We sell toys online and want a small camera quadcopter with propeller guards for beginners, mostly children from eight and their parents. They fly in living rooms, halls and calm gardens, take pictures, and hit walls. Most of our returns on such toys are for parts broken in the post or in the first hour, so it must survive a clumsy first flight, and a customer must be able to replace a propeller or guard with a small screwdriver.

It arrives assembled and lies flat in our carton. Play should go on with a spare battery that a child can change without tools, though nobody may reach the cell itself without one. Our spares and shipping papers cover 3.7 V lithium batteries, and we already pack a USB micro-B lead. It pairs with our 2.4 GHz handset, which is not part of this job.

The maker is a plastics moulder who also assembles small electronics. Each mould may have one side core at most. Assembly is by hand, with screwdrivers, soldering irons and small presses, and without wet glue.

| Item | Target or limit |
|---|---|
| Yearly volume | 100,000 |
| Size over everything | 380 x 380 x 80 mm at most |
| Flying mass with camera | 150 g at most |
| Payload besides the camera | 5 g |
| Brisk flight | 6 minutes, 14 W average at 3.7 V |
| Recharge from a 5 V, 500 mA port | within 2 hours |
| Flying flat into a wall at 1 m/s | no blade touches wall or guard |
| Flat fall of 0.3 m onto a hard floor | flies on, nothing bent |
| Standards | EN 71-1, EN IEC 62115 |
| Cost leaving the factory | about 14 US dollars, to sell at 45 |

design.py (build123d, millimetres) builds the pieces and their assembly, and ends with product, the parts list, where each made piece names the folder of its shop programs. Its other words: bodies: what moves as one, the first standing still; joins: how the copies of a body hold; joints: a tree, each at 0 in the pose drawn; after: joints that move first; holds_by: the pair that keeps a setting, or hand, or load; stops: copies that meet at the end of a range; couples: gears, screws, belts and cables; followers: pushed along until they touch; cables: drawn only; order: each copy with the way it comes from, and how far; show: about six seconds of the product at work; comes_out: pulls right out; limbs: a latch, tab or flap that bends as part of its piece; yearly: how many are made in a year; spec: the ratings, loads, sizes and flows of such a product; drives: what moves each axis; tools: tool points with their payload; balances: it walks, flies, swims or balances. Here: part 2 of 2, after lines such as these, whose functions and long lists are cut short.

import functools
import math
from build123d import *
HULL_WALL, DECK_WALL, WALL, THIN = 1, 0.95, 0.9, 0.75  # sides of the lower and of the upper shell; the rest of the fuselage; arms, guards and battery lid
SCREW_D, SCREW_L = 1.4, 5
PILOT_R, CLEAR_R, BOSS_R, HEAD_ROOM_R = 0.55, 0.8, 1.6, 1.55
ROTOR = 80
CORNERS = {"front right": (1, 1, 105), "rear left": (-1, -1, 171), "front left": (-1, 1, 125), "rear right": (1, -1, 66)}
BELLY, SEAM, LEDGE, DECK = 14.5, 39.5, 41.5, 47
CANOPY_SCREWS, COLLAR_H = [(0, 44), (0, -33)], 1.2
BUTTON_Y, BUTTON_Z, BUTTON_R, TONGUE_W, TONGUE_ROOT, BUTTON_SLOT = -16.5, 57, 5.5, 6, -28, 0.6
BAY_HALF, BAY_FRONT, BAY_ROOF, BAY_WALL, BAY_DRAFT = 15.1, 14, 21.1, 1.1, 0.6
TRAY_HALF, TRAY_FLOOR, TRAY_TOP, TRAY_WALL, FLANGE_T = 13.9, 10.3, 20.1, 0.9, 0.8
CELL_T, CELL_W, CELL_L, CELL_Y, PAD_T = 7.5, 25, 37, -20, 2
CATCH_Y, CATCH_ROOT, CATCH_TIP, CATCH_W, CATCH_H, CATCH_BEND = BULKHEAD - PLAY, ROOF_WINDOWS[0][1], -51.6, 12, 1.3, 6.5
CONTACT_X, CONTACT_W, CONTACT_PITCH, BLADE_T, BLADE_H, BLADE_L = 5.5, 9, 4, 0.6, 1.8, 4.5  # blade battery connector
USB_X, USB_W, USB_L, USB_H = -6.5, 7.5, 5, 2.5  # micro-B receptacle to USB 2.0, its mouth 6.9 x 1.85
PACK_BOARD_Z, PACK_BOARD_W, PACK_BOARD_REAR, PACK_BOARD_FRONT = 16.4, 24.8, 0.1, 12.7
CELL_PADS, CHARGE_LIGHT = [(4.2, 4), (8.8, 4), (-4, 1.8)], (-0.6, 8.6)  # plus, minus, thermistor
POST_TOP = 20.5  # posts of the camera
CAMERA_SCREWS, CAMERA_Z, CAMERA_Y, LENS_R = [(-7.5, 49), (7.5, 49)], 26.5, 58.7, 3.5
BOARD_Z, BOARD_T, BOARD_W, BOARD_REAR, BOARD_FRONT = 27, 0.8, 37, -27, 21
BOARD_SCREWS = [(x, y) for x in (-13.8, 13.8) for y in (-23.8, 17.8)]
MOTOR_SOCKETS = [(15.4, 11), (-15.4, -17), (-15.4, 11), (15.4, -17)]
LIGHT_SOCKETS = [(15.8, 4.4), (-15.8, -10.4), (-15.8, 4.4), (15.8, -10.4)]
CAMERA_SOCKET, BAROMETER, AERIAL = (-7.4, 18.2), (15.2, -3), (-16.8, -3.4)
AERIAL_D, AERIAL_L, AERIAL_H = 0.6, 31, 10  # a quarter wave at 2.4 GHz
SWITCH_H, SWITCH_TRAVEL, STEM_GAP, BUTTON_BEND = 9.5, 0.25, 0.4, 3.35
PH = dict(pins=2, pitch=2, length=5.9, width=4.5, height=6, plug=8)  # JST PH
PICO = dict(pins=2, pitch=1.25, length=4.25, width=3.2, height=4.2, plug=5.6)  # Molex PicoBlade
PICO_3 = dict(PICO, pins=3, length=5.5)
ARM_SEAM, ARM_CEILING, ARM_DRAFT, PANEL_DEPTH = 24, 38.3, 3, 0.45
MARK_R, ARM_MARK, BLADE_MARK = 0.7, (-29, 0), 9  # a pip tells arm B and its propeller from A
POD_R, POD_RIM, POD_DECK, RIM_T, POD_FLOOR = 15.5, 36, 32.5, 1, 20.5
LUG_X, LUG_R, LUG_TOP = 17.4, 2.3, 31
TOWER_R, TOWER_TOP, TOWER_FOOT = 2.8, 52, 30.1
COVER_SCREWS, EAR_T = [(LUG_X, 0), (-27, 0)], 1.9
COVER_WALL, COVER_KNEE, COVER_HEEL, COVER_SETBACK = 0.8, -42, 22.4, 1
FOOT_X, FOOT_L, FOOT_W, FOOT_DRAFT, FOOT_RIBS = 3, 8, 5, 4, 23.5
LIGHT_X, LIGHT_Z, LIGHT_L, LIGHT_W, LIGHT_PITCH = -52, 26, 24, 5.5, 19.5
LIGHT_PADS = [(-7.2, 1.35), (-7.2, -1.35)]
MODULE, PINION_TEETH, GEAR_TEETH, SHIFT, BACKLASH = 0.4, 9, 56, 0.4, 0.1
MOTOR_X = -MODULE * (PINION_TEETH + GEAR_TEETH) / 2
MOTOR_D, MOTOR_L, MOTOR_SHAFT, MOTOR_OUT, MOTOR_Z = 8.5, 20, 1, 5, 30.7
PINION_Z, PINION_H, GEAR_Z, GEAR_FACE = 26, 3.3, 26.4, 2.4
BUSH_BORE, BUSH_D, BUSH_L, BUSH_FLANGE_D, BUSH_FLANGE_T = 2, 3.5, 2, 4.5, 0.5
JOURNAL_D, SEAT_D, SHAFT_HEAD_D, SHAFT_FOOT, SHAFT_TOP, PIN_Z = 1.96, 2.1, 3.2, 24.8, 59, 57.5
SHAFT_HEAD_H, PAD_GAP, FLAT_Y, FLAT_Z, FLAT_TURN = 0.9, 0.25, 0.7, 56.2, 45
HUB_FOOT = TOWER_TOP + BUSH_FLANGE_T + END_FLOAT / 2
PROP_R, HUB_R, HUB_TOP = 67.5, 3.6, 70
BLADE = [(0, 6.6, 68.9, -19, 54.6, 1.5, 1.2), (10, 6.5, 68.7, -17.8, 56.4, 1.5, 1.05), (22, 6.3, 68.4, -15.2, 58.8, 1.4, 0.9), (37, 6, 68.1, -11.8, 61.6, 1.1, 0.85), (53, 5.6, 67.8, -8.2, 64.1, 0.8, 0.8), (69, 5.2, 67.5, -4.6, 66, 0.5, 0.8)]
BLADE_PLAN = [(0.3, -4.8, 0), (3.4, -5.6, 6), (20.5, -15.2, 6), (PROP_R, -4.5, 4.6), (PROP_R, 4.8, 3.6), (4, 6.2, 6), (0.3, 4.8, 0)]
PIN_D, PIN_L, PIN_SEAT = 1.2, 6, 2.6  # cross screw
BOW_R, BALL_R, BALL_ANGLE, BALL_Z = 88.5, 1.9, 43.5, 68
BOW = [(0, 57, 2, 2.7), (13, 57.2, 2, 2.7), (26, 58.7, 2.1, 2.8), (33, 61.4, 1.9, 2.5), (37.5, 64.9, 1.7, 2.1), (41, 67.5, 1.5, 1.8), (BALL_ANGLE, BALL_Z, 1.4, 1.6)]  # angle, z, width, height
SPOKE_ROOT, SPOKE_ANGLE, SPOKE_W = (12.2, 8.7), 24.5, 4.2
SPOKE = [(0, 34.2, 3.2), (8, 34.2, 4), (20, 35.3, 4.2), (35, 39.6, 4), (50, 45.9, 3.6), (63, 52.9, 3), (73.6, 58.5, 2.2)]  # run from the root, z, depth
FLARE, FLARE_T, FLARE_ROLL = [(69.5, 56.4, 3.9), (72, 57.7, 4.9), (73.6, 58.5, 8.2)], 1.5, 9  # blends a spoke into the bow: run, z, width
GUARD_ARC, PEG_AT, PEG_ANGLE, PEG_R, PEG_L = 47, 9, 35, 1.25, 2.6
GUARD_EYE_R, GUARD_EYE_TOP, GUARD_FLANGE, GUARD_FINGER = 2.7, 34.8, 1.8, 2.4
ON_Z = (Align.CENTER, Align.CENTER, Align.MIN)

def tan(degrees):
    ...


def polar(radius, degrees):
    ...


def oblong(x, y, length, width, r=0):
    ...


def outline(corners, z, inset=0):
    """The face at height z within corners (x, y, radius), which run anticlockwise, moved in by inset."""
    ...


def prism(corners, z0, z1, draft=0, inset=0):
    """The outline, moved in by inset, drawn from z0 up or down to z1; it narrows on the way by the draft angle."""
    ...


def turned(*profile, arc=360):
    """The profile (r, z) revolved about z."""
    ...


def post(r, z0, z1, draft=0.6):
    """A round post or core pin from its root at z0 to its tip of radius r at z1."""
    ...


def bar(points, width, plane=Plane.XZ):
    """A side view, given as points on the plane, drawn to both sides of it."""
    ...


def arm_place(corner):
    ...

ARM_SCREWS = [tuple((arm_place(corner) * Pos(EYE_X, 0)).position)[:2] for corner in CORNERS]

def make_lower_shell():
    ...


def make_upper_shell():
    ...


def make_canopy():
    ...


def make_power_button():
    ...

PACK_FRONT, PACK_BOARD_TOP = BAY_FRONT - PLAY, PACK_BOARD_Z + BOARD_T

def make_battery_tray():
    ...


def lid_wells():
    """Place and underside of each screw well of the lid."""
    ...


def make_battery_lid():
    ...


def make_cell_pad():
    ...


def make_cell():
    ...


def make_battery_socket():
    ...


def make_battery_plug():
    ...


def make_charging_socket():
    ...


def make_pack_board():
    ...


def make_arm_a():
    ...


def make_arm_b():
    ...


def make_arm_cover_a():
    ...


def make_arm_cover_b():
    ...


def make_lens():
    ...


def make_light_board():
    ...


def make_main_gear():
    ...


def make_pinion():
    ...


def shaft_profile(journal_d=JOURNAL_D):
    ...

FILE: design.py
@functools.cache
def make_rotor_shaft_a():
    with BuildPart() as shaft:  # the gear's seat is knurled
        add(turned(*shaft_profile()))
        with Locations(Location((0, 0, PIN_Z), (90, 0, 0))):
            Cylinder((PIN_D + 0.1) / 2, 4, mode=Mode.SUBTRACT)  # near the tip, where the hub hardly bends the shaft
        with Locations(Rot(0, 0, -FLAT_TURN) * Pos(0, FLAT_Y, FLAT_Z)):  # the flat clocks the propeller to the cross hole, and a wrong hand of propeller away from it
            Box(3, 1, 4, align=(Align.CENTER, Align.MIN, Align.MIN), mode=Mode.SUBTRACT)
    return shaft.part


def make_rotor_shaft_b():
    with BuildPart() as shaft:
        add(make_rotor_shaft_a())
        mirror(about=Plane.YZ, mode=Mode.REPLACE)
    return shaft.part


def make_bush():
    bore, seat, flange = BUSH_BORE / 2, BUSH_D / 2, BUSH_FLANGE_D / 2
    with BuildPart() as bush:
        add(turned((bore + 0.15, -BUSH_L), (seat - 0.2, -BUSH_L), (seat, 0.2 - BUSH_L), (seat, 0), (flange, 0), (flange, BUSH_FLANGE_T), (bore + 0.15, BUSH_FLANGE_T), (bore, BUSH_FLANGE_T - 0.15), (bore, 0.15 - BUSH_L)))
    return bush.part


def make_motor_can():
    with BuildPart() as can:
        with Locations((0, 0, -MOTOR_L / 2)):
            Cylinder(MOTOR_D / 2, MOTOR_L)
        fillet(can.edges().group_by(Axis.Z)[-1], 0.4)
        with Locations((0, 0, 0.2)):
            Cylinder(1.5, 0.6)
        with Locations((0, 0, -MOTOR_L)):
            Cylinder(MOTOR_D / 2 - 0.5, 0.8, mode=Mode.SUBTRACT)  # the rear cap lies inside the rim
        with Locations((0, 0, 0.5)):
            Hole(MOTOR_SHAFT / 2 + 0.03, MOTOR_L - 1.5)
    return can.part


def make_motor_shaft():
    with BuildPart() as shaft:
        with Locations((0, 0, 3 - MOTOR_L)):
            Cylinder(MOTOR_SHAFT / 2, MOTOR_OUT + MOTOR_L - 3, align=ON_Z)
        chamfer(shaft.edges().group_by(Axis.Z)[-1], 0.1)
    return shaft.part


def camber_line(section, side=0, shares=(0, 0.12, 0.3, 0.5, 0.75, 1)):
    """Points along a blade section from its leading edge: the top face (1), the underside (-1) or midway."""
    r, y0, z0, y1, z1, camber, thick = section
    return [Vector(r, y0 + (y1 - y0) * u, z0 + (z1 - z0) * u + camber * 4 * u * (1 - u) + side * (0.36 + (thick / 2 - 0.36) * 6.75 * u * (1 - u) ** 2)) for u in shares]


@functools.cache
def blade():
    sections = []
    for section in BLADE:
        upper, lower = camber_line(section, 1), camber_line(section, -1)
        faces = [Edge.make_spline(line, parameters=[0, 0.12, 0.3, 0.5, 0.75, 1]) for line in (upper, lower)]
        sections.append(Face(Wire([faces[0], Edge.make_line(upper[-1], lower[-1]), faces[1], Edge.make_line(lower[0], upper[0])])))
    with BuildPart() as body:
        loft(sections)
        add(prism(BLADE_PLAN, HUB_FOOT, HUB_TOP + 2), mode=Mode.INTERSECT)
    return body.part


def pin_hole(reach=6):
    """The stepped hole of the cross screw, along y."""
    with BuildPart() as hole:
        with Locations(Location((0, 0, PIN_Z), (-90, 0, 0))):
            add(turned((0, reach), (1.3 + (reach - PIN_SEAT) * tan(1), reach), (1.3, PIN_SEAT), (0.67, PIN_SEAT), (0.65, 0), (0.5, 0), (0.46, -HUB_R - 0.3), (0, -HUB_R - 0.3)))
    return hole.part


@functools.cache
def make_propeller_a():
    bore = BUSH_BORE / 2
    with BuildPart() as propeller:
        add(turned((0, HUB_FOOT), (HUB_R - 0.8, HUB_FOOT), (HUB_R - 0.15, HUB_FOOT + 0.6), (HUB_R, 65), (HUB_R - 0.06, HUB_TOP - 0.7), (HUB_R - 0.7, HUB_TOP), (0, HUB_TOP)))
        with PolarLocations(0, 2):
            add(blade())
        add(post(2, HUB_TOP + 2, SHAFT_TOP + 1.3, 1.5), mode=Mode.SUBTRACT)
        add(turned((0, HUB_FOOT), (bore + 0.3, HUB_FOOT), (bore + 0.02, HUB_FOOT + 0.3), (bore, SHAFT_TOP + 0.1), (0, SHAFT_TOP + 0.1)), mode=Mode.SUBTRACT)
        add(Rot(0, 0, -FLAT_TURN) * bar([(bore + 0.2, FLAT_Z + 0.1), (FLAT_Y + 0.04, FLAT_Z + 0.5), (FLAT_Y + 0.04, SHAFT_TOP + 0.3), (bore + 0.2, SHAFT_TOP + 0.3)], 2, Plane.YZ))  # meets the shaft's flat
        add(pin_hole(), mode=Mode.SUBTRACT)
    return propeller.part


def make_propeller_b():
    with BuildPart() as propeller:
        add(make_propeller_a())
        z = camber_line(BLADE[1], 1)[1].Z
        with PolarLocations(BLADE_MARK, 2), Locations((0, camber_line(BLADE[1])[1].Y)):
            add(post(MARK_R, z - 0.5, z + 0.4, 15))
        mirror(about=Plane.XZ, mode=Mode.REPLACE)
    return propeller.part


# ---------------------------------------------------------------- guards

def upright(x, y, z, heading, width, height, r, roll=0, draft=0):
    """A rounded section that stands upright across a bar with this heading; it narrows upward by the draft angle."""
    plane = Plane((x, y, z), x_dir=(*polar(1, heading + 90), 0), z_dir=(*polar(1, heading), 0))
    return plane * Rot(0, 0, roll) * outline([(u - math.copysign(1, u) * v * tan(draft), v, r) for u, v, _ in oblong(0, 0, width, height)], 0)


def spoke_section(run, z, *shape, **lean):
    x, y = polar(run, SPOKE_ANGLE)
    return upright(SPOKE_ROOT[0] + x, SPOKE_ROOT[1] + y, z, SPOKE_ANGLE, *shape, **lean)


def spoke_channel():
    with BuildPart() as channel:
        loft([spoke_section(run, z - THIN - 0.3, SPOKE_W - 2 * THIN - 0.05, depth + 0.6, 0.4, draft=1.2) for run, z, depth in SPOKE[1:-1]])
    return channel.part


@functools.cache
def spoke():
    """Solid at its root and its tip, and a deep channel between them, open below."""
    with BuildPart() as body:
        loft([spoke_section(run, z, SPOKE_W, depth, 0.5) for run, z, depth in SPOKE])
        add(spoke_channel(), mode=Mode.SUBTRACT)
        loft([spoke_section(run, z, width, FLARE_T, 0.5, roll=FLARE_ROLL) for run, z, width in FLARE])
    return body.part


@functools.cache
def make_guard():
    rim_r = POD_R - 0.2
    stations = [(-angle, *rest) for angle, *rest in BOW[:0:-1]] + BOW
    with BuildPart() as guard:
        loft([upright(*polar(BOW_R, angle), z, angle + 90, width, height, 0.3 * width) for angle, z, width, height in stations])
        with Locations(*[Location((*polar(BOW_R, side * BALL_ANGLE), BALL_Z), (0, 0, side * BALL_ANGLE)) for side in (-1, 1)]):
            Sphere(BALL_R)
        add([spoke(), spoke().mirror(Plane.XZ)])
        # the root fills the gap in the pod's rim, and is pegged and screwed down
        add(turned((rim_r - RIM_T, POD_DECK), (rim_r + 0.05, POD_DECK), (rim_r, POD_RIM - 0.3), (rim_r - 0.3, POD_RIM), (rim_r - RIM_T + 0.1, POD_RIM), arc=2 * GUARD_ARC))
        add(turned((rim_r - 3, POD_DECK), (rim_r - 0.5, POD_DECK), (rim_r - 0.5, POD_DECK + GUARD_FLANGE), (rim_r - 3, POD_DECK + GUARD_FLANGE), arc=2 * PEG_ANGLE))  # flange from peg to peg
        add(prism(oblong((rim_r - 0.9 + LUG_X) / 2, 0, LUG_X - rim_r + 0.9, 2 * GUARD_EYE_R - 0.4), POD_DECK, GUARD_EYE_TOP - 0.3))
        with Locations(Rot(0, 0, PEG_ANGLE), Rot(0, 0, -PEG_ANGLE)):
            add(prism(oblong((PEG_AT + rim_r - 2.2) / 2, 0, rim_r - PEG_AT + 1, 3, 1.4), POD_DECK, POD_DECK + GUARD_FINGER))
            with Locations((PEG_AT, 0)):
                add(turned((0, POD_DECK + 0.5), (PEG_R, POD_DECK + 0.5), (PEG_R - 0.03, POD_DECK - PEG_L + 0.4), (PEG_R - 0.4, POD_DECK - PEG_L), (0, POD_DECK - PEG_L)))
        with Locations((LUG_X, 0)):
            add(turned((0, LUG_TOP), (GUARD_EYE_R - 0.05, LUG_TOP), (GUARD_EYE_R, POD_DECK + 1), (GUARD_EYE_R - 0.05, GUARD_EYE_TOP - 0.3), (GUARD_EYE_R - 0.35, GUARD_EYE_TOP), (0, GUARD_EYE_TOP)))
            add(post(HEAD_ROOM_R, POD_RIM + 1, POD_DECK + 0.4), mode=Mode.SUBTRACT)
            add(post(CLEAR_R, LUG_TOP - 1, POD_RIM, 0), mode=Mode.SUBTRACT)
        add(turned((14, LUG_TOP - 1), (POD_R + 0.05, LUG_TOP - 1), (POD_R + 0.05, POD_DECK), (14, POD_DECK), arc=30), mode=Mode.SUBTRACT)
    return guard.part


# ---------------------------------------------------------------- electrics and screws

def make_flight_board():
    with BuildPart() as board:
        with BuildSketch():
            with Locations((0, (BOARD_FRONT + BOARD_REAR) / 2)):
                RectangleRounded(BOARD_W, BOARD_FRONT - BOARD_REAR, 2)
            with Locations(*BOARD_SCREWS):
                Circle(CLEAR_R, mode=Mode.SUBTRACT)
        extrude(amount=BOARD_T)
    return board.part


def make_socket(length, width, height, **_):
    with BuildPart() as socket:
        Box(length, width, height, align=ON_Z)
        with Locations((0, 0, 1.2)):
            Box(length - 1, width - 1, height, align=ON_Z, mode=Mode.SUBTRACT)
            with Locations((0, width / 2, 0)):
                Box(1.2, 1.2, height, align=ON_Z, mode=Mode.SUBTRACT)  # keyway
    return socket.part


def make_plug(length, width, height, plug, **_):
    with BuildPart() as body:
        with Locations((0, 0, 1.2)):
            Box(length - 0.98, width - 0.98, plug - 1.2, align=ON_Z)
            with Locations((0, width / 2 - 0.5, 0)):
                Box(1, 1, plug - 1.2, align=ON_Z)  # key
        with Locations((0, 0, height + 0.1)):
            Box(length, width, plug - height - 0.1, align=ON_Z)
    return body.part


def make_switch_body():
    with BuildPart() as body:
        Box(6, 6, 3.5, align=ON_Z)
        with GridLocations(7.4, 4.5, 2, 2):
            Box(1.6, 0.7, 0.3, align=ON_Z)
        with Locations((0, 0, 3.5)):
            Hole(1.8, 1.3)
    return body.part


def make_switch_button():
    with BuildPart() as button:
        with Locations((0, 0, 2.2 + SWITCH_TRAVEL)):
            Cylinder(1.75, SWITCH_H - 2.2 - SWITCH_TRAVEL, align=ON_Z)
        chamfer(button.edges().group_by(Axis.Z)[-1], 0.15)
    return button.part


def make_foam_cap():
    with BuildPart() as cap:  # keeps draught and light from the barometer
        Box(5.6, 5.6, 3.5, align=ON_Z)
        Box(3.6, 3.6, 1.5, align=ON_Z, mode=Mode.SUBTRACT)
    return cap.part


def make_aerial():
    with BuildPart() as aerial:
        with BuildLine(Plane.XZ):
            FilletPolyline((0, 0), (0, AERIAL_H), (AERIAL_L - AERIAL_H, AERIAL_H), radius=2)
        with BuildSketch():
            Circle(AERIAL_D / 2)
        sweep()
    return aerial.part


def make_camera():
    lens_z = CAMERA_Z - POST_TOP
    with BuildPart() as camera:
        add(prism(oblong(0, CAMERA_Y - 6.5, 20, 19, 2), 0, BOARD_T))
        add(prism(oblong(0, CAMERA_Y - 9.5, 10, 10), BOARD_T, BOARD_T + 2))  # screening can of the radio
        add(prism(oblong(0, CAMERA_Y + 0.5, 9, 5, 0.5), BOARD_T, lens_z + 4.5))
        with Locations(Location((0, CAMERA_Y + 3, lens_z), (-90, 0, 0))):
            add(turned((0, 0), (LENS_R, 0), (LENS_R, 5), (LENS_R - 0.4, 5.4), (2.4, 5.4), (1.2, 4.6), (0, 4.8)))
        with Locations(*CAMERA_SCREWS):
            Cylinder(CLEAR_R, 4, mode=Mode.SUBTRACT)
    return camera.part


def make_screw(d=SCREW_D, length=SCREW_L):
    with BuildPart() as screw:
        add(turned((0, -length), (0.1 * d, -length), (d / 2, 0.8 * d - length), (d / 2, 0), (0.95 * d, 0), (0.95 * d, 0.48 * d), (0.66 * d, 0.83 * d), (0, 0.83 * d)))
        with Locations((0, 0, 0.83 * d)), PolarLocations(0, 2, 0, 180):
            Box(d, 0.25 * d, 0.9 * d, mode=Mode.SUBTRACT)
    return screw.part


ARMS = [arm_place(corner) for corner in CORNERS]
ROTORS = [Location((sx * ROTOR, sy * ROTOR, 0), (0, 0, angle)) for sx, sy, angle in CORNERS.values()]
FLIP = Rot(180, 0, 0)
BOARD_TOP = BOARD_Z + BOARD_T
CELL_Z = TRAY_FLOOR + TRAY_WALL
MOTOR = Pos(MOTOR_X, 0, MOTOR_Z) * FLIP
SHAFTS = [place * Rot(0, 0, 0 if k < 2 else 180) for k, place in enumerate(ROTORS)]
PINS = [place * Location((0, PIN_SEAT, PIN_Z), (-90, 0, 0)) for place in SHAFTS]
MOTOR_PLUGS = [Location((x, y, BOARD_TOP), (0, 0, math.copysign(90, x))) for x, y in MOTOR_SOCKETS]
LIGHT_PLUGS = [Location((x, y, BOARD_TOP), (0, 0, math.copysign(90, x))) for x, y in LIGHT_SOCKETS]

if __name__ == "__main__":
    screw, can, motor_shaft, lens = make_screw(), make_motor_can(), make_motor_shaft(), make_lens()
    arm_b, cover_b, propeller_b, pinion, shaft_b = make_arm_b(), make_arm_cover_b(), make_propeller_b(), make_pinion(), make_rotor_shaft_b()
    bush, light_board, pin = make_bush(), make_light_board(), make_screw(PIN_D, PIN_L)
    lens_place = Pos(LIGHT_X, 0, POD_FLOOR + COVER_WALL)
    assembly = Compound(children=[
        Pos() * make_lower_shell(),  # Lower shell-1
        Pos() * make_upper_shell(),  # Upper shell-1
        Pos() * make_canopy(),  # Canopy-1
        Pos() * make_power_button(),  # Power button-1
        *[arm * make_arm_a() for arm in ARMS[:2]],  # Arm A
        *[arm * arm_b for arm in ARMS[2:]],  # Arm B
        *[arm * make_arm_cover_a() for arm in ARMS[:2]],  # Arm cover A
        *[arm * cover_b for arm in ARMS[2:]],  # Arm cover B
        *[arm * make_guard() for arm in ARMS],  # Guard
        *[rotor * make_propeller_a() for rotor in ROTORS[:2]],  # Propeller A
        *[rotor * propeller_b for rotor in ROTORS[2:]],  # Propeller B
        *[place * make_rotor_shaft_a() for place in SHAFTS[:2]],  # Rotor shaft A
        *[place * shaft_b for place in SHAFTS[2:]],  # Rotor shaft B
        *[arm * make_main_gear() for arm in ARMS],  # Main gear
        *[arm * Pos(0, 0, TOWER_TOP) * bush for arm in ARMS],  # Bush
        *[arm * Pos(0, 0, TOWER_FOOT) * FLIP * bush for arm in ARMS],  # Bush
        *[arm * MOTOR * can for arm in ARMS[:2]],  # Motor A can
        *[arm * MOTOR * motor_shaft for arm in ARMS[:2]],  # Motor A shaft
        *[arm * Pos(MOTOR_X, 0, PINION_Z) * pinion for arm in ARMS[:2]],  # Motor A pinion
        *[arm * MOTOR * can for arm in ARMS[2:]],  # Motor B can
        *[arm * MOTOR * motor_shaft for arm in ARMS[2:]],  # Motor B shaft
        *[arm * Pos(MOTOR_X, 0, PINION_Z) * pinion for arm in ARMS[2:]],  # Motor B pinion
        *[arm * lens_place * lens for arm in ARMS[::2]],  # Front lens
        *[arm * lens_place * lens for arm in ARMS[1::2]],  # Rear lens
        *[arm * Pos(LIGHT_X, 0, LIGHT_Z + BOARD_T) * FLIP * light_board for arm in ARMS],  # Light board
        Pos(0, 0, BOARD_Z) * make_flight_board(),  # Flight board-1
        Pos(0, BUTTON_Y, BOARD_TOP) * make_switch_body(),  # Power switch body-1
        Pos(0, BUTTON_Y, BOARD_TOP) * make_switch_button(),  # Power switch button-1
        Pos(*BAROMETER, BOARD_TOP) * make_foam_cap(),  # Foam cap-1
        Pos(*AERIAL, BOARD_TOP) * make_aerial(),  # Aerial-1
        *[place * make_socket(**PH) for place in MOTOR_PLUGS],  # Motor socket
        *[place * make_plug(**PH) for place in MOTOR_PLUGS],  # Motor plug
        *[place * make_socket(**PICO) for place in LIGHT_PLUGS],  # Light socket
        *[place * make_plug(**PICO) for place in LIGHT_PLUGS],  # Light plug
        Pos(*CAMERA_SOCKET, BOARD_TOP) * make_socket(**PICO_3),  # Camera socket-1
        Pos(*CAMERA_SOCKET, BOARD_TOP) * make_plug(**PICO_3),  # Camera plug-1
        Pos(0, 0, POST_TOP) * make_camera(),  # Camera-1
        Pos(CONTACT_X, BAY_FRONT, BOARD_Z) * make_battery_plug(),  # Battery plug-1
        Pos() * make_battery_tray(),  # Battery tray-1
        Pos() * make_battery_lid(),  # Battery lid-1
        Pos(0, CELL_Y - 2, CELL_Z + CELL_T) * make_cell_pad(),  # Cell pad-1
        Pos(0, CELL_Y, CELL_Z) * make_cell(),  # Battery cell-1
        Pos(0, 0, PACK_BOARD_Z) * make_pack_board(),  # Pack board-1
        Pos(CONTACT_X, PACK_FRONT, PACK_BOARD_TOP) * make_battery_socket(),  # Battery socket-1
        Pos(USB_X, PACK_BOARD_FRONT + 0.7, PACK_BOARD_TOP) * make_charging_socket(),  # Charging socket-1
        *[Pos(x, y, ARM_CEILING - WALL) * FLIP * screw for x, y in ARM_SCREWS],  # Shell screw
        *[Pos(x, y, DECK - WALL) * FLIP * screw for x, y in CANOPY_SCREWS],  # Canopy screw
        *[Pos(x, y, BOARD_TOP) * screw for x, y in BOARD_SCREWS],  # Board screw
        *[Pos(x, y, POST_TOP + BOARD_T) * screw for x, y in CAMERA_SCREWS],  # Camera screw
        *[Pos(x, y, foot + THIN) * screw for x, y, foot in lid_wells()],  # Pack screw
        *[arm * Pos(*COVER_SCREWS[0], ARM_SEAM - EAR_T) * FLIP * screw for arm in ARMS],  # Cover screw
        *[arm * Pos(*COVER_SCREWS[1], ARM_SEAM + 1.5 - WALL) * FLIP * screw for arm in ARMS],  # Cover screw
        *[arm * Pos(LIGHT_X + LIGHT_PITCH / 2, 0, LIGHT_Z + BOARD_T) * screw for arm in ARMS],  # Light screw
        *[arm * Pos(LUG_X, 0, POD_DECK + 0.4) * screw for arm in ARMS],  # Guard screw
        *[place * pin for place in PINS],  # Propeller screw
    ])


def lead(d, colour, points, first, last, body="frame"):
    """A wire through points, which leaves the first and reaches the last in the given directions."""
    points = [Vector(point) for point in points]
    ways = [Vector(first), *((b - a).normalized() + (c - b).normalized() for a, b, c in zip(points, points[1:], points[2:])), Vector(last)]
    return {"d": d, "finish": f"{colour} pvc", "through": [[body, [round(v, 2) for v in point], [round(v, 3) for v in way.normalized()]] for point, way in zip(points, ways)]}


def loop(start, end, rise, steps=4):
    """The inner points of an arch from start to end."""
    start, end = Vector(start), Vector(end)
    return [(start + end) / 2 + (start - end) / 2 * math.cos(math.pi * k / steps) + Vector(0, 0, rise * math.sin(math.pi * k / steps)) for k in range(1, steps)]


def arm_leads(k):
    """The pairs of one arm: from its motor and from its light board to their plugs."""
    sx, sy, _ = list(CORNERS.values())[k]
    on_arm = lambda x, y, z: (ARMS[k] * Pos(x, sx * sy * y, z)).position
    (mx, my), (lx, ly), wires = MOTOR_SOCKETS[k], LIGHT_SOCKETS[k], []
    for e, colour, light_colour in zip((-sx * sy, sx * sy), ("white", "black") if k < 2 else ("red", "blue"), ("red", "black")):  # plus, then minus
        cap, down = on_arm(MOTOR_X + 0.6, 0.5 * e, MOTOR_Z + MOTOR_L - 0.4), on_arm(MOTOR_X - 4.95, 0.5 * e, MOTOR_Z + MOTOR_L - 0.4)
        plug, rise = (mx, my + sy * e, BOARD_TOP + PH["plug"]), (mx + sx * (2.6 - 0.5 * e), my + sy * (5.2 + 0.6 * e), BOARD_TOP + PH["plug"] - 0.3)
        wires.append(lead(0.8, colour, [cap, *loop(cap, down, 2.75), down, on_arm(MOTOR_X - 5.3, 0.5 * e, 44), on_arm(MOTOR_X - 5.9, 0.5 * e - 0.2, 38), on_arm(-21.3, 0.5 * e - 1.3, 33.8), on_arm(-27, 0.5 * e - 3.2, 32.5),
                                        on_arm(-43, 0.5 * e - 5, 29), on_arm(-56, 0.5 * e - 6, 23.7), on_arm(-65, 0.5 * e - 6.8, 22.6), on_arm(-73, 0.5 * e - 7.2, 23.2), (sx * (21.6 - 0.5 * e), sy * 26, 27.5), rise, *loop(rise, plug, 2.7), plug], UP, DOWN))
        plug, rise = (lx, ly + sy * e * 0.6, BOARD_TOP + PICO["plug"]), (lx + sx * 3.6, ly + sy * (2.2 + 0.8 * e), BOARD_TOP + PICO["plug"] - 0.4)
        pad_x, pad_y = LIGHT_X + LIGHT_PADS[0][0], LIGHT_PADS[0][1] * e
        wires.append(lead(0.6, light_colour, [on_arm(pad_x, pad_y, LIGHT_Z), on_arm(pad_x - 2.2, 1.6 * pad_y, 23.4), on_arm(-65.5, 2 * e - 1.4, 22.7), on_arm(-69.5, 0.6 * e - 4.2, 22.7), on_arm(-75, 0.4 * e - 5.1, 22.9),
                                              (sx * (19.9 - 0.3 * e), sy * 23, 24.6 + 0.4 * e), (sx * 19.6, ly + sy * (6.5 + 0.8 * e), 27.5), rise, *loop(rise, plug, 2.2), plug], DOWN, DOWN))
    return wires


def body_leads():
    """Battery and camera."""
    wires = []
    for (x, y), d, colour in zip(CELL_PADS, (1.3, 1.3, 0.6), ("red", "black", "white")):
        wires.append(lead(d, colour, [(x, CELL_Y + CELL_L / 2, CELL_Z + 2), (x, y, PACK_BOARD_TOP)], (0, 1, 0), UP, "battery"))
    for k, colour in enumerate(("red", "black", "yellow")):
        x, y = CAMERA_SOCKET[0] + (k - 1) * PICO["pitch"], CAMERA_SOCKET[1]
        rise, plug = (x, y + 6, BOARD_TOP + PICO["plug"]), (x, y, BOARD_TOP + PICO["plug"])
        wires.append(lead(0.6, colour, [(x, CAMERA_Y - 15, POST_TOP + BOARD_T), (x, 40, 25.5), (x, 28, 28), rise, *loop(rise, plug, 3), plug], UP, DOWN))
    return wires


def copies(piece, count):
    return [f"{piece}-{k + 1}" for k in range(count)]


def handed(piece, k):
    """The copy at corner k of a piece that comes as A and B."""
    return f"{piece.format('AB'[k // 2])}-{k % 2 + 1}"


def lens_at(k):
    return f"{('Front', 'Rear')[k % 2]} lens-{k // 2 + 1}"


def arm_steps(k):
    """One arm is built aside, with its drive, light and cover."""
    n = k + 1
    return [
        {"group": f"spindle {n}", "steps": [{"put": [handed("Rotor shaft {}", k)]}, {"put": [f"Main gear-{n}"], "from": UP, "travel": 38}]},
        {"group": f"cover {n}", "steps": [{"put": [handed("Arm cover {}", k)]}, {"put": [lens_at(k)], "from": UP, "travel": 10},
                                          {"put": [f"Light board-{n}"], "from": UP, "travel": 8}, {"put": [f"Light screw-{n}"], "from": UP, "travel": 10}]},
        {"group": f"arm {n}", "steps": [{"put": [handed("Arm {}", k)]}, {"put": [f"Bush-{n}"], "from": UP, "travel": 8}, {"put": [f"Bush-{n + 4}"], "from": DOWN, "travel": 12},
                                        {"put": [handed("Motor {} " + part, k) for part in ("can", "shaft", "pinion")], "from": DOWN, "travel": 30}, {"put": [f"@spindle {n}"], "from": DOWN, "travel": 38}, {"put": [f"@cover {n}"], "from": DOWN, "travel": 12},
                                        {"put": [f"Cover screw-{n}", f"Cover screw-{n + 4}"], "from": DOWN, "travel": 12}]},
        {"put": [f"@arm {n}"], "from": UP, "travel": 42}]


def moulded(folder, material="ABS", finish="black plastic"):
    return {"folder": folder, "material": material, "finish": finish}


def bought(name, material, finish, grams):
    return {"bought": name, "material": material, "finish": finish, "grams": grams}


UP, DOWN = [0, 0, 1], [0, 0, -1]
RATIO = GEAR_TEETH / PINION_TEETH
MOTOR_NAME = "coreless motor 8.5 x 20, 3.7 V, 46000 rpm, with brass pinion of module 0.4 and 9 teeth, "  # its direction is seen from the shaft's end, which points down
SWITCH_NAME = "tactile switch 6 x 6 x 9.5, surface mount, 1.6 N"
SPINS = [UP, UP, DOWN, DOWN]
SOCKETS = [*copies("Motor socket", 4), *copies("Light socket", 4), "Camera socket-1"]
PLUGS = [socket.replace("socket", "plug") for socket in SOCKETS]

product = {
    "name": "Toy camera quadcopter with propeller guards",
    "yearly": 100000,
    "pieces": {
        "Lower shell": moulded("lower_shell"),
        "Upper shell": moulded("upper_shell"),
        "Canopy": moulded("canopy", finish="glossy black plastic"),
        "Power button": moulded("power_button", finish="glossy black plastic"),
        "Arm A": moulded("arm_a", "PP"),
        "Arm B": moulded("arm_b", "PP"),
        "Arm cover A": moulded("arm_cover_a", "PP"),
        "Arm cover B": moulded("arm_cover_b", "PP"),
        "Guard": moulded("guard", "PP"),
        "Propeller A": moulded("propeller_a", "PP"),
        "Propeller B": moulded("propeller_b", "PP"),
        "Main gear": moulded("main_gear", "acetal (POM)", "white plastic"),
        "Front lens": moulded("lens", "PS", "clear"),
        "Rear lens": moulded("lens", "PS", "clear red"),
        "Battery tray": moulded("battery_tray", "PP"),
        "Battery lid": moulded("battery_lid", "PP"),
        "Cell pad": {"folder": "cell_pad", "material": "foam", "finish": "grey foam"},
        "Rotor shaft A": {"folder": "rotor_shaft_a", "material": "stainless steel 304", "finish": "steel"},
        "Rotor shaft B": {"folder": "rotor_shaft_b", "material": "stainless steel 304", "finish": "steel"},
        "Flight board": {"folder": "flight_board", "material": "FR4", "finish": "green plastic"},
        "Light board": {"folder": "light_board", "material": "FR4", "finish": "green plastic"},
        "Pack board": {"folder": "pack_board", "material": "FR4", "finish": "green plastic"},
        "Bush": bought("flanged sintered bush 2 x 3.5 x 2.5, flange 4.5 x 0.5", "sintered bronze", "bronze", 0.13),
        "Motor A can": bought(MOTOR_NAME + "anticlockwise", "steel, nickel plated", "nickel", 4.82),
        "Motor A shaft": bought(MOTOR_NAME + "anticlockwise", "stainless steel", "steel", 0.18),
        "Motor A pinion": bought(MOTOR_NAME + "anticlockwise", "brass", "brass", 0.27),
        "Motor B can": bought(MOTOR_NAME + "clockwise", "steel, nickel plated", "nickel", 4.82),
        "Motor B shaft": bought(MOTOR_NAME + "clockwise", "stainless steel", "steel", 0.18),
        "Motor B pinion": bought(MOTOR_NAME + "clockwise", "brass", "brass", 0.27),
        "Battery cell": bought("lithium polymer pouch cell 752535, 3.7 V, 0.5 Ah, 25 C, with protection board and thermistor", "foil pouch, lithium polymer", "silver foil", 13),
        "Battery socket": bought("blade battery socket, 2 poles, 4 mm pitch, 10 A, right-angle pins", "pa6", "black plastic", 0.25),
        "Battery plug": bought("blade battery plug, 2 poles, 4 mm pitch, 10 A, right-angle, 10 high", "pa6", "black plastic", 0.5),
        "Charging socket": bought("USB micro-B receptacle 105017-0001, 1.8 A", "stainless steel", "nickel", 0.2),
        "Camera": bought("Wi-Fi camera module 720p, 3.7 V, 0.9 W", "circuit board, plastic lens", "black plastic", 2.6),
        "Power switch body": bought(SWITCH_NAME, "pa6", "black plastic", 0.25),
        "Power switch button": bought(SWITCH_NAME, "pom", "grey plastic", 0.06),
        "Foam cap": bought("self-adhesive open-cell foam cap 5.6 x 5.6 x 3.5", "foam", "black foam", 0.01),
        "Aerial": bought("wire aerial 2.4 GHz, solid core, 31 long", "copper", "white plastic", 0.04),
        "Motor socket": bought("JST PH header B2B-PH-K, 2 poles, 2 A", "pa6", "white plastic", 0.13),
        "Motor plug": bought("JST PH housing PHR-2 with contacts, 2 A", "pa6", "white plastic", 0.12),
        "Light socket": bought("PicoBlade header 53047-0210, 2 poles, 1 A", "pa6", "white plastic", 0.05),
        "Light plug": bought("PicoBlade housing 51021-0200 with contacts, 1 A", "pa6", "white plastic", 0.04),
        "Camera socket": bought("PicoBlade header 53047-0310, 3 poles, 1 A", "pa6", "white plastic", 0.07),
        "Camera plug": bought("PicoBlade housing 51021-0300 with contacts, 1 A", "pa6", "white plastic", 0.06),
        **{f"{use} screw": {"bought": f"TAPPING {SCREW_D}x{SCREW_L}", "finish": "blackened steel"} for use in ("Shell", "Canopy", "Board", "Camera", "Pack", "Cover", "Light", "Guard")},
        "Propeller screw": {"bought": f"TAPPING {PIN_D}x{PIN_L}"},
    },
    "bodies": {
        "frame": ["Lower shell-1"],
        **{f"{corner} rotor": [handed("Rotor shaft {}", k), f"Main gear-{k + 1}", handed("Propeller {}", k), f"Propeller screw-{k + 1}"] for k, corner in enumerate(CORNERS)},
        **{f"{corner} motor": [handed("Motor {} shaft", k), handed("Motor {} pinion", k)] for k, corner in enumerate(CORNERS)},
        "battery": ["Battery tray-1", "Battery lid-1", "Cell pad-1", "Battery cell-1", "Pack board-1", "Battery socket-1", "Charging socket-1", *copies("Pack screw", 3)],
        "switch button": ["Power switch button-1"],
    },
    "joins": [
        *[[part, handed("Arm {}", k), "press"] for k in range(4) for part in (f"Bush-{k + 1}", f"Bush-{k + 5}", handed("Motor {} can", k))],
        *[[f"Main gear-{k + 1}", handed("Rotor shaft {}", k), "press"] for k in range(4)],
        *[[part, "Flight board-1", "solder"] for part in (*SOCKETS, "Power switch body-1", "Aerial-1", "Battery plug-1")],
        *[[plug, socket, "press"] for plug, socket in zip(PLUGS, SOCKETS)],  # mated connectors, held by their contacts and friction locks
        *[[lens_at(k), handed("Arm cover {}", k), "press"] for k in range(4)],  # its flange and the light board keep it in, should the fit be loose
        *[[part, "Pack board-1", "solder"] for part in ("Battery socket-1", "Charging socket-1")],
        ["Foam cap-1", "Flight board-1", "glue"],  # cap and pad are self-adhesive
        ["Cell pad-1", "Battery cell-1", "glue"],
    ],

    "joints": [
        *[{"name": f"{corner} rotor", "type": "hinge", "on": "frame", "moves": f"{corner} rotor", "at": list((ARMS[k] * Pos(0, 0, TOWER_TOP)).position), "axis": SPINS[k]} for k, corner in enumerate(CORNERS)],
        *[{"name": f"{corner} motor", "type": "hinge", "on": "frame", "moves": f"{corner} motor", "at": list((ARMS[k] * MOTOR).position), "axis": SPINS[k]} for k, corner in enumerate(CORNERS)],
        {"name": "battery", "type": "slide", "on": "frame", "moves": "battery", "at": [0, CELL_Y, TRAY_TOP], "axis": [0, -1, 0], "range": [0, 70], "comes_out": True, "after": {"catch": CATCH_BEND},
         "holds_by": ["catch", "Battery lid-1"]},  # a finger in the pack's hole lifts the catch with some 2 N, and draws the pack out
        {"name": "switch", "type": "slide", "on": "frame", "moves": "switch button", "at": [0, BUTTON_Y, BOARD_TOP + SWITCH_H], "axis": DOWN, "range": [0, SWITCH_TRAVEL]},
    ],
    "limbs": [
        {"name": "catch", "of": "Lower shell-1", "box": [[-CATCH_W / 2 - 0.5, CATCH_TIP - 0.5, BAY_ROOF - CATCH_H - 0.5], [CATCH_W / 2 + 0.5, CATCH_ROOT, BAY_ROOF + BAY_WALL + 0.5]],
         "at": [0, CATCH_ROOT, BAY_ROOF + BAY_WALL / 2], "axis": [-1, 0, 0], "range": [0, CATCH_BEND]},
        {"name": "power button", "of": "Power button-1", "box": [[-BUTTON_R - 0.4, TONGUE_ROOT + 1.3, BOARD_TOP + SWITCH_H], [BUTTON_R + 0.4, BUTTON_Y + BUTTON_R + 0.4, BUTTON_Z + 2]],
         "at": [0, TONGUE_ROOT + 1.3, BUTTON_Z - 1.4], "axis": [-1, 0, 0], "range": [0, BUTTON_BEND]},
    ],
    "stops": [{"joint": "catch", "at": CATCH_BEND, "between": ["catch", "Upper shell-1"]}],
    "followers": [{"joint": "switch", "between": ["Power switch button-1", "power button"], "toward": -1}],
    "couples": [{"follows": f"{corner} motor", "drive": f"{corner} rotor", "ratio": -RATIO, "between": [handed("Motor {} pinion", k), f"Main gear-{k + 1}"]} for k, corner in enumerate(CORNERS)],
    # Each motor has 0.68 ohm and gives 0.77 mN m an ampere, less 0.1 A of its own friction and a tenth lost in the gears: 1 A lasting, 1.4 A at its peak.
    # A rotor hovers at 4200 rpm, 3.4 mN m and 0.9 A. With 0.06 ohm in cell and contacts, all four lift 220 g at 5500 rpm on a full cell, and 185 g at 5100 rpm on 3.7 V.
    "drives": [{"joint": f"{corner} rotor", "by": [handed("Motor {} can", k), handed("Motor {} shaft", k)], "rated": 0.0039, "peak": 0.0056, "speed": 33000} for k, corner in enumerate(CORNERS)],
    "tools": [{"on": "Camera-1", "at": [0, CAMERA_Y + 8, CAMERA_Z], "payload_kg": 0.005}],
    "balances": True,  # it flies
    # Rails: VBAT, 3.7 V from the cell through its protection board, 22 AWG leads, the pack board and the 10 A blade pair, 3.1 A in a hover and 6 A at full throttle; +3V0, 60 mA from regulator U5.
    # Charging: 5 V at the pack's micro-B socket, which the bay covers in flight; its charger gives 0.3 A for 100 minutes, and reads the cell's thermistor by a third lead.
    # Motors: VBAT and one of the transistors Q1 to Q4, by a 28 AWG pair along the arm to the JST PH sockets J2 to J5, 1.4 A each at full throttle.
    #   A blocked one would draw 5.4 A, so each transistor has a 20 milliohm shunt that the controller reads in every pulse: it holds the mean to 2 A, and stops all four after 0.2 s at that limit.
    # Lights: VBAT and transistor Q5, by a pair along each arm to the sockets J6 to J9, 10 mA each.
    # Camera: VBAT through the high-side transistor Q7, ground and a trigger line, by three cores to socket J10, 0.25 A.
    # Motion sensor U2 and barometer U3 (I2C) and radio U4 (SPI, wire aerial) lie on the flight board, on +3V0. There are no brakes or encoders.
    # Stop: throttle down, a lost signal or a short press of the power button SW1, by the controller. Held for 2 s, SW1 resets the controller through Q8, whatever it is doing:
    #   pull-downs then hold all gates off, and the regulator's latch drops as the button is let go.
    "cables": [*(wire for k in range(4) for wire in arm_leads(k)), *body_leads()],
    "order": [
        {"put": ["Lower shell-1"]},
        {"put": ["Camera-1"], "path": [[0, -3, 0], [0, 0, 25]]},
        {"put": copies("Camera screw", 2), "from": UP, "travel": 25},
        {"group": "board", "steps": [{"put": ["Flight board-1"]}, {"put": ["Power switch body-1", "Power switch button-1"], "from": UP, "travel": 10}, {"put": [*SOCKETS, "Aerial-1", "Foam cap-1"], "from": UP, "travel": 10},
                                     {"put": ["Battery plug-1"], "from": DOWN, "travel": 6}]},
        {"put": ["@board"], "from": UP, "travel": 25},
        {"put": copies("Board screw", 4), "from": UP, "travel": 15},
        *(step for k in range(4) for step in arm_steps(k)),
        {"put": PLUGS, "from": UP, "travel": 12},
        {"group": "top", "steps": [{"put": ["Canopy-1"]}, {"put": ["Power button-1"], "from": DOWN, "travel": 20}, {"put": ["Upper shell-1"], "from": DOWN, "travel": 12},
                                   {"put": copies("Canopy screw", 2), "from": DOWN, "travel": 15}]},
        {"put": ["@top"], "from": UP, "travel": 32},
        {"put": copies("Shell screw", 4), "from": DOWN, "travel": 30},
        {"put": copies("Guard", 4), "from": UP, "travel": 32},
        {"put": copies("Guard screw", 4), "from": UP, "travel": 12},
        {"put": [*copies("Propeller A", 2), *copies("Propeller B", 2)], "from": UP, "travel": 20},
        *({"put": [f"Propeller screw-{k + 1}"], "from": list(Plane(place).z_dir), "travel": 10} for k, place in enumerate(PINS)),
        {"group": "charger", "steps": [{"put": ["Pack board-1"]}, {"put": ["Battery socket-1", "Charging socket-1"], "from": UP, "travel": 6}]},  # the cell's leads are soldered to it on the bench
        {"group": "pack", "steps": [{"put": ["Battery tray-1"]}, {"put": ["Battery cell-1"], "from": UP, "travel": 30}, {"put": ["@charger"], "from": UP, "travel": 25}, {"put": ["Cell pad-1"], "from": UP, "travel": 25},
                                    {"put": ["Battery lid-1"], "from": UP, "travel": 25}, {"put": copies("Pack screw", 3), "from": UP, "travel": 12}]},
        {"put": ["@pack"], "from": [0, -1, 0], "travel": 80},
    ],
    "show": [
        {"move": {"power button": BUTTON_BEND}, "seconds": 0.4},
        {"move": {"power button": 0}, "light": True, "seconds": 0.4},
        {"move": {f"{corner} rotor": 360 for corner in CORNERS}, "seconds": 1.4},
        {"move": {f"{corner} rotor": 3600 for corner in CORNERS}, "seconds": 4, "steady": True},
    ],
    "spec": {
        "grams": 112,
        "size": [340, 338, HUB_TOP], "volts": 3.7, "watts": 14, "run_hours": 0.1, "use": "toy",  # brisk flight; a hover takes 11 W, full throttle 21
        "loads": [{"on": "Propeller A-1", "newtons": 0.55, "way": UP, "at": [ROTOR, ROTOR, HUB_TOP]},  # full thrust
                  {"on": "Arm cover A-1", "newtons": 20, "way": UP, "at": list((ARMS[0] * Pos(FOOT_X, 0)).position)}],  # each foot, in a flat fall of 0.3 m
    },
}
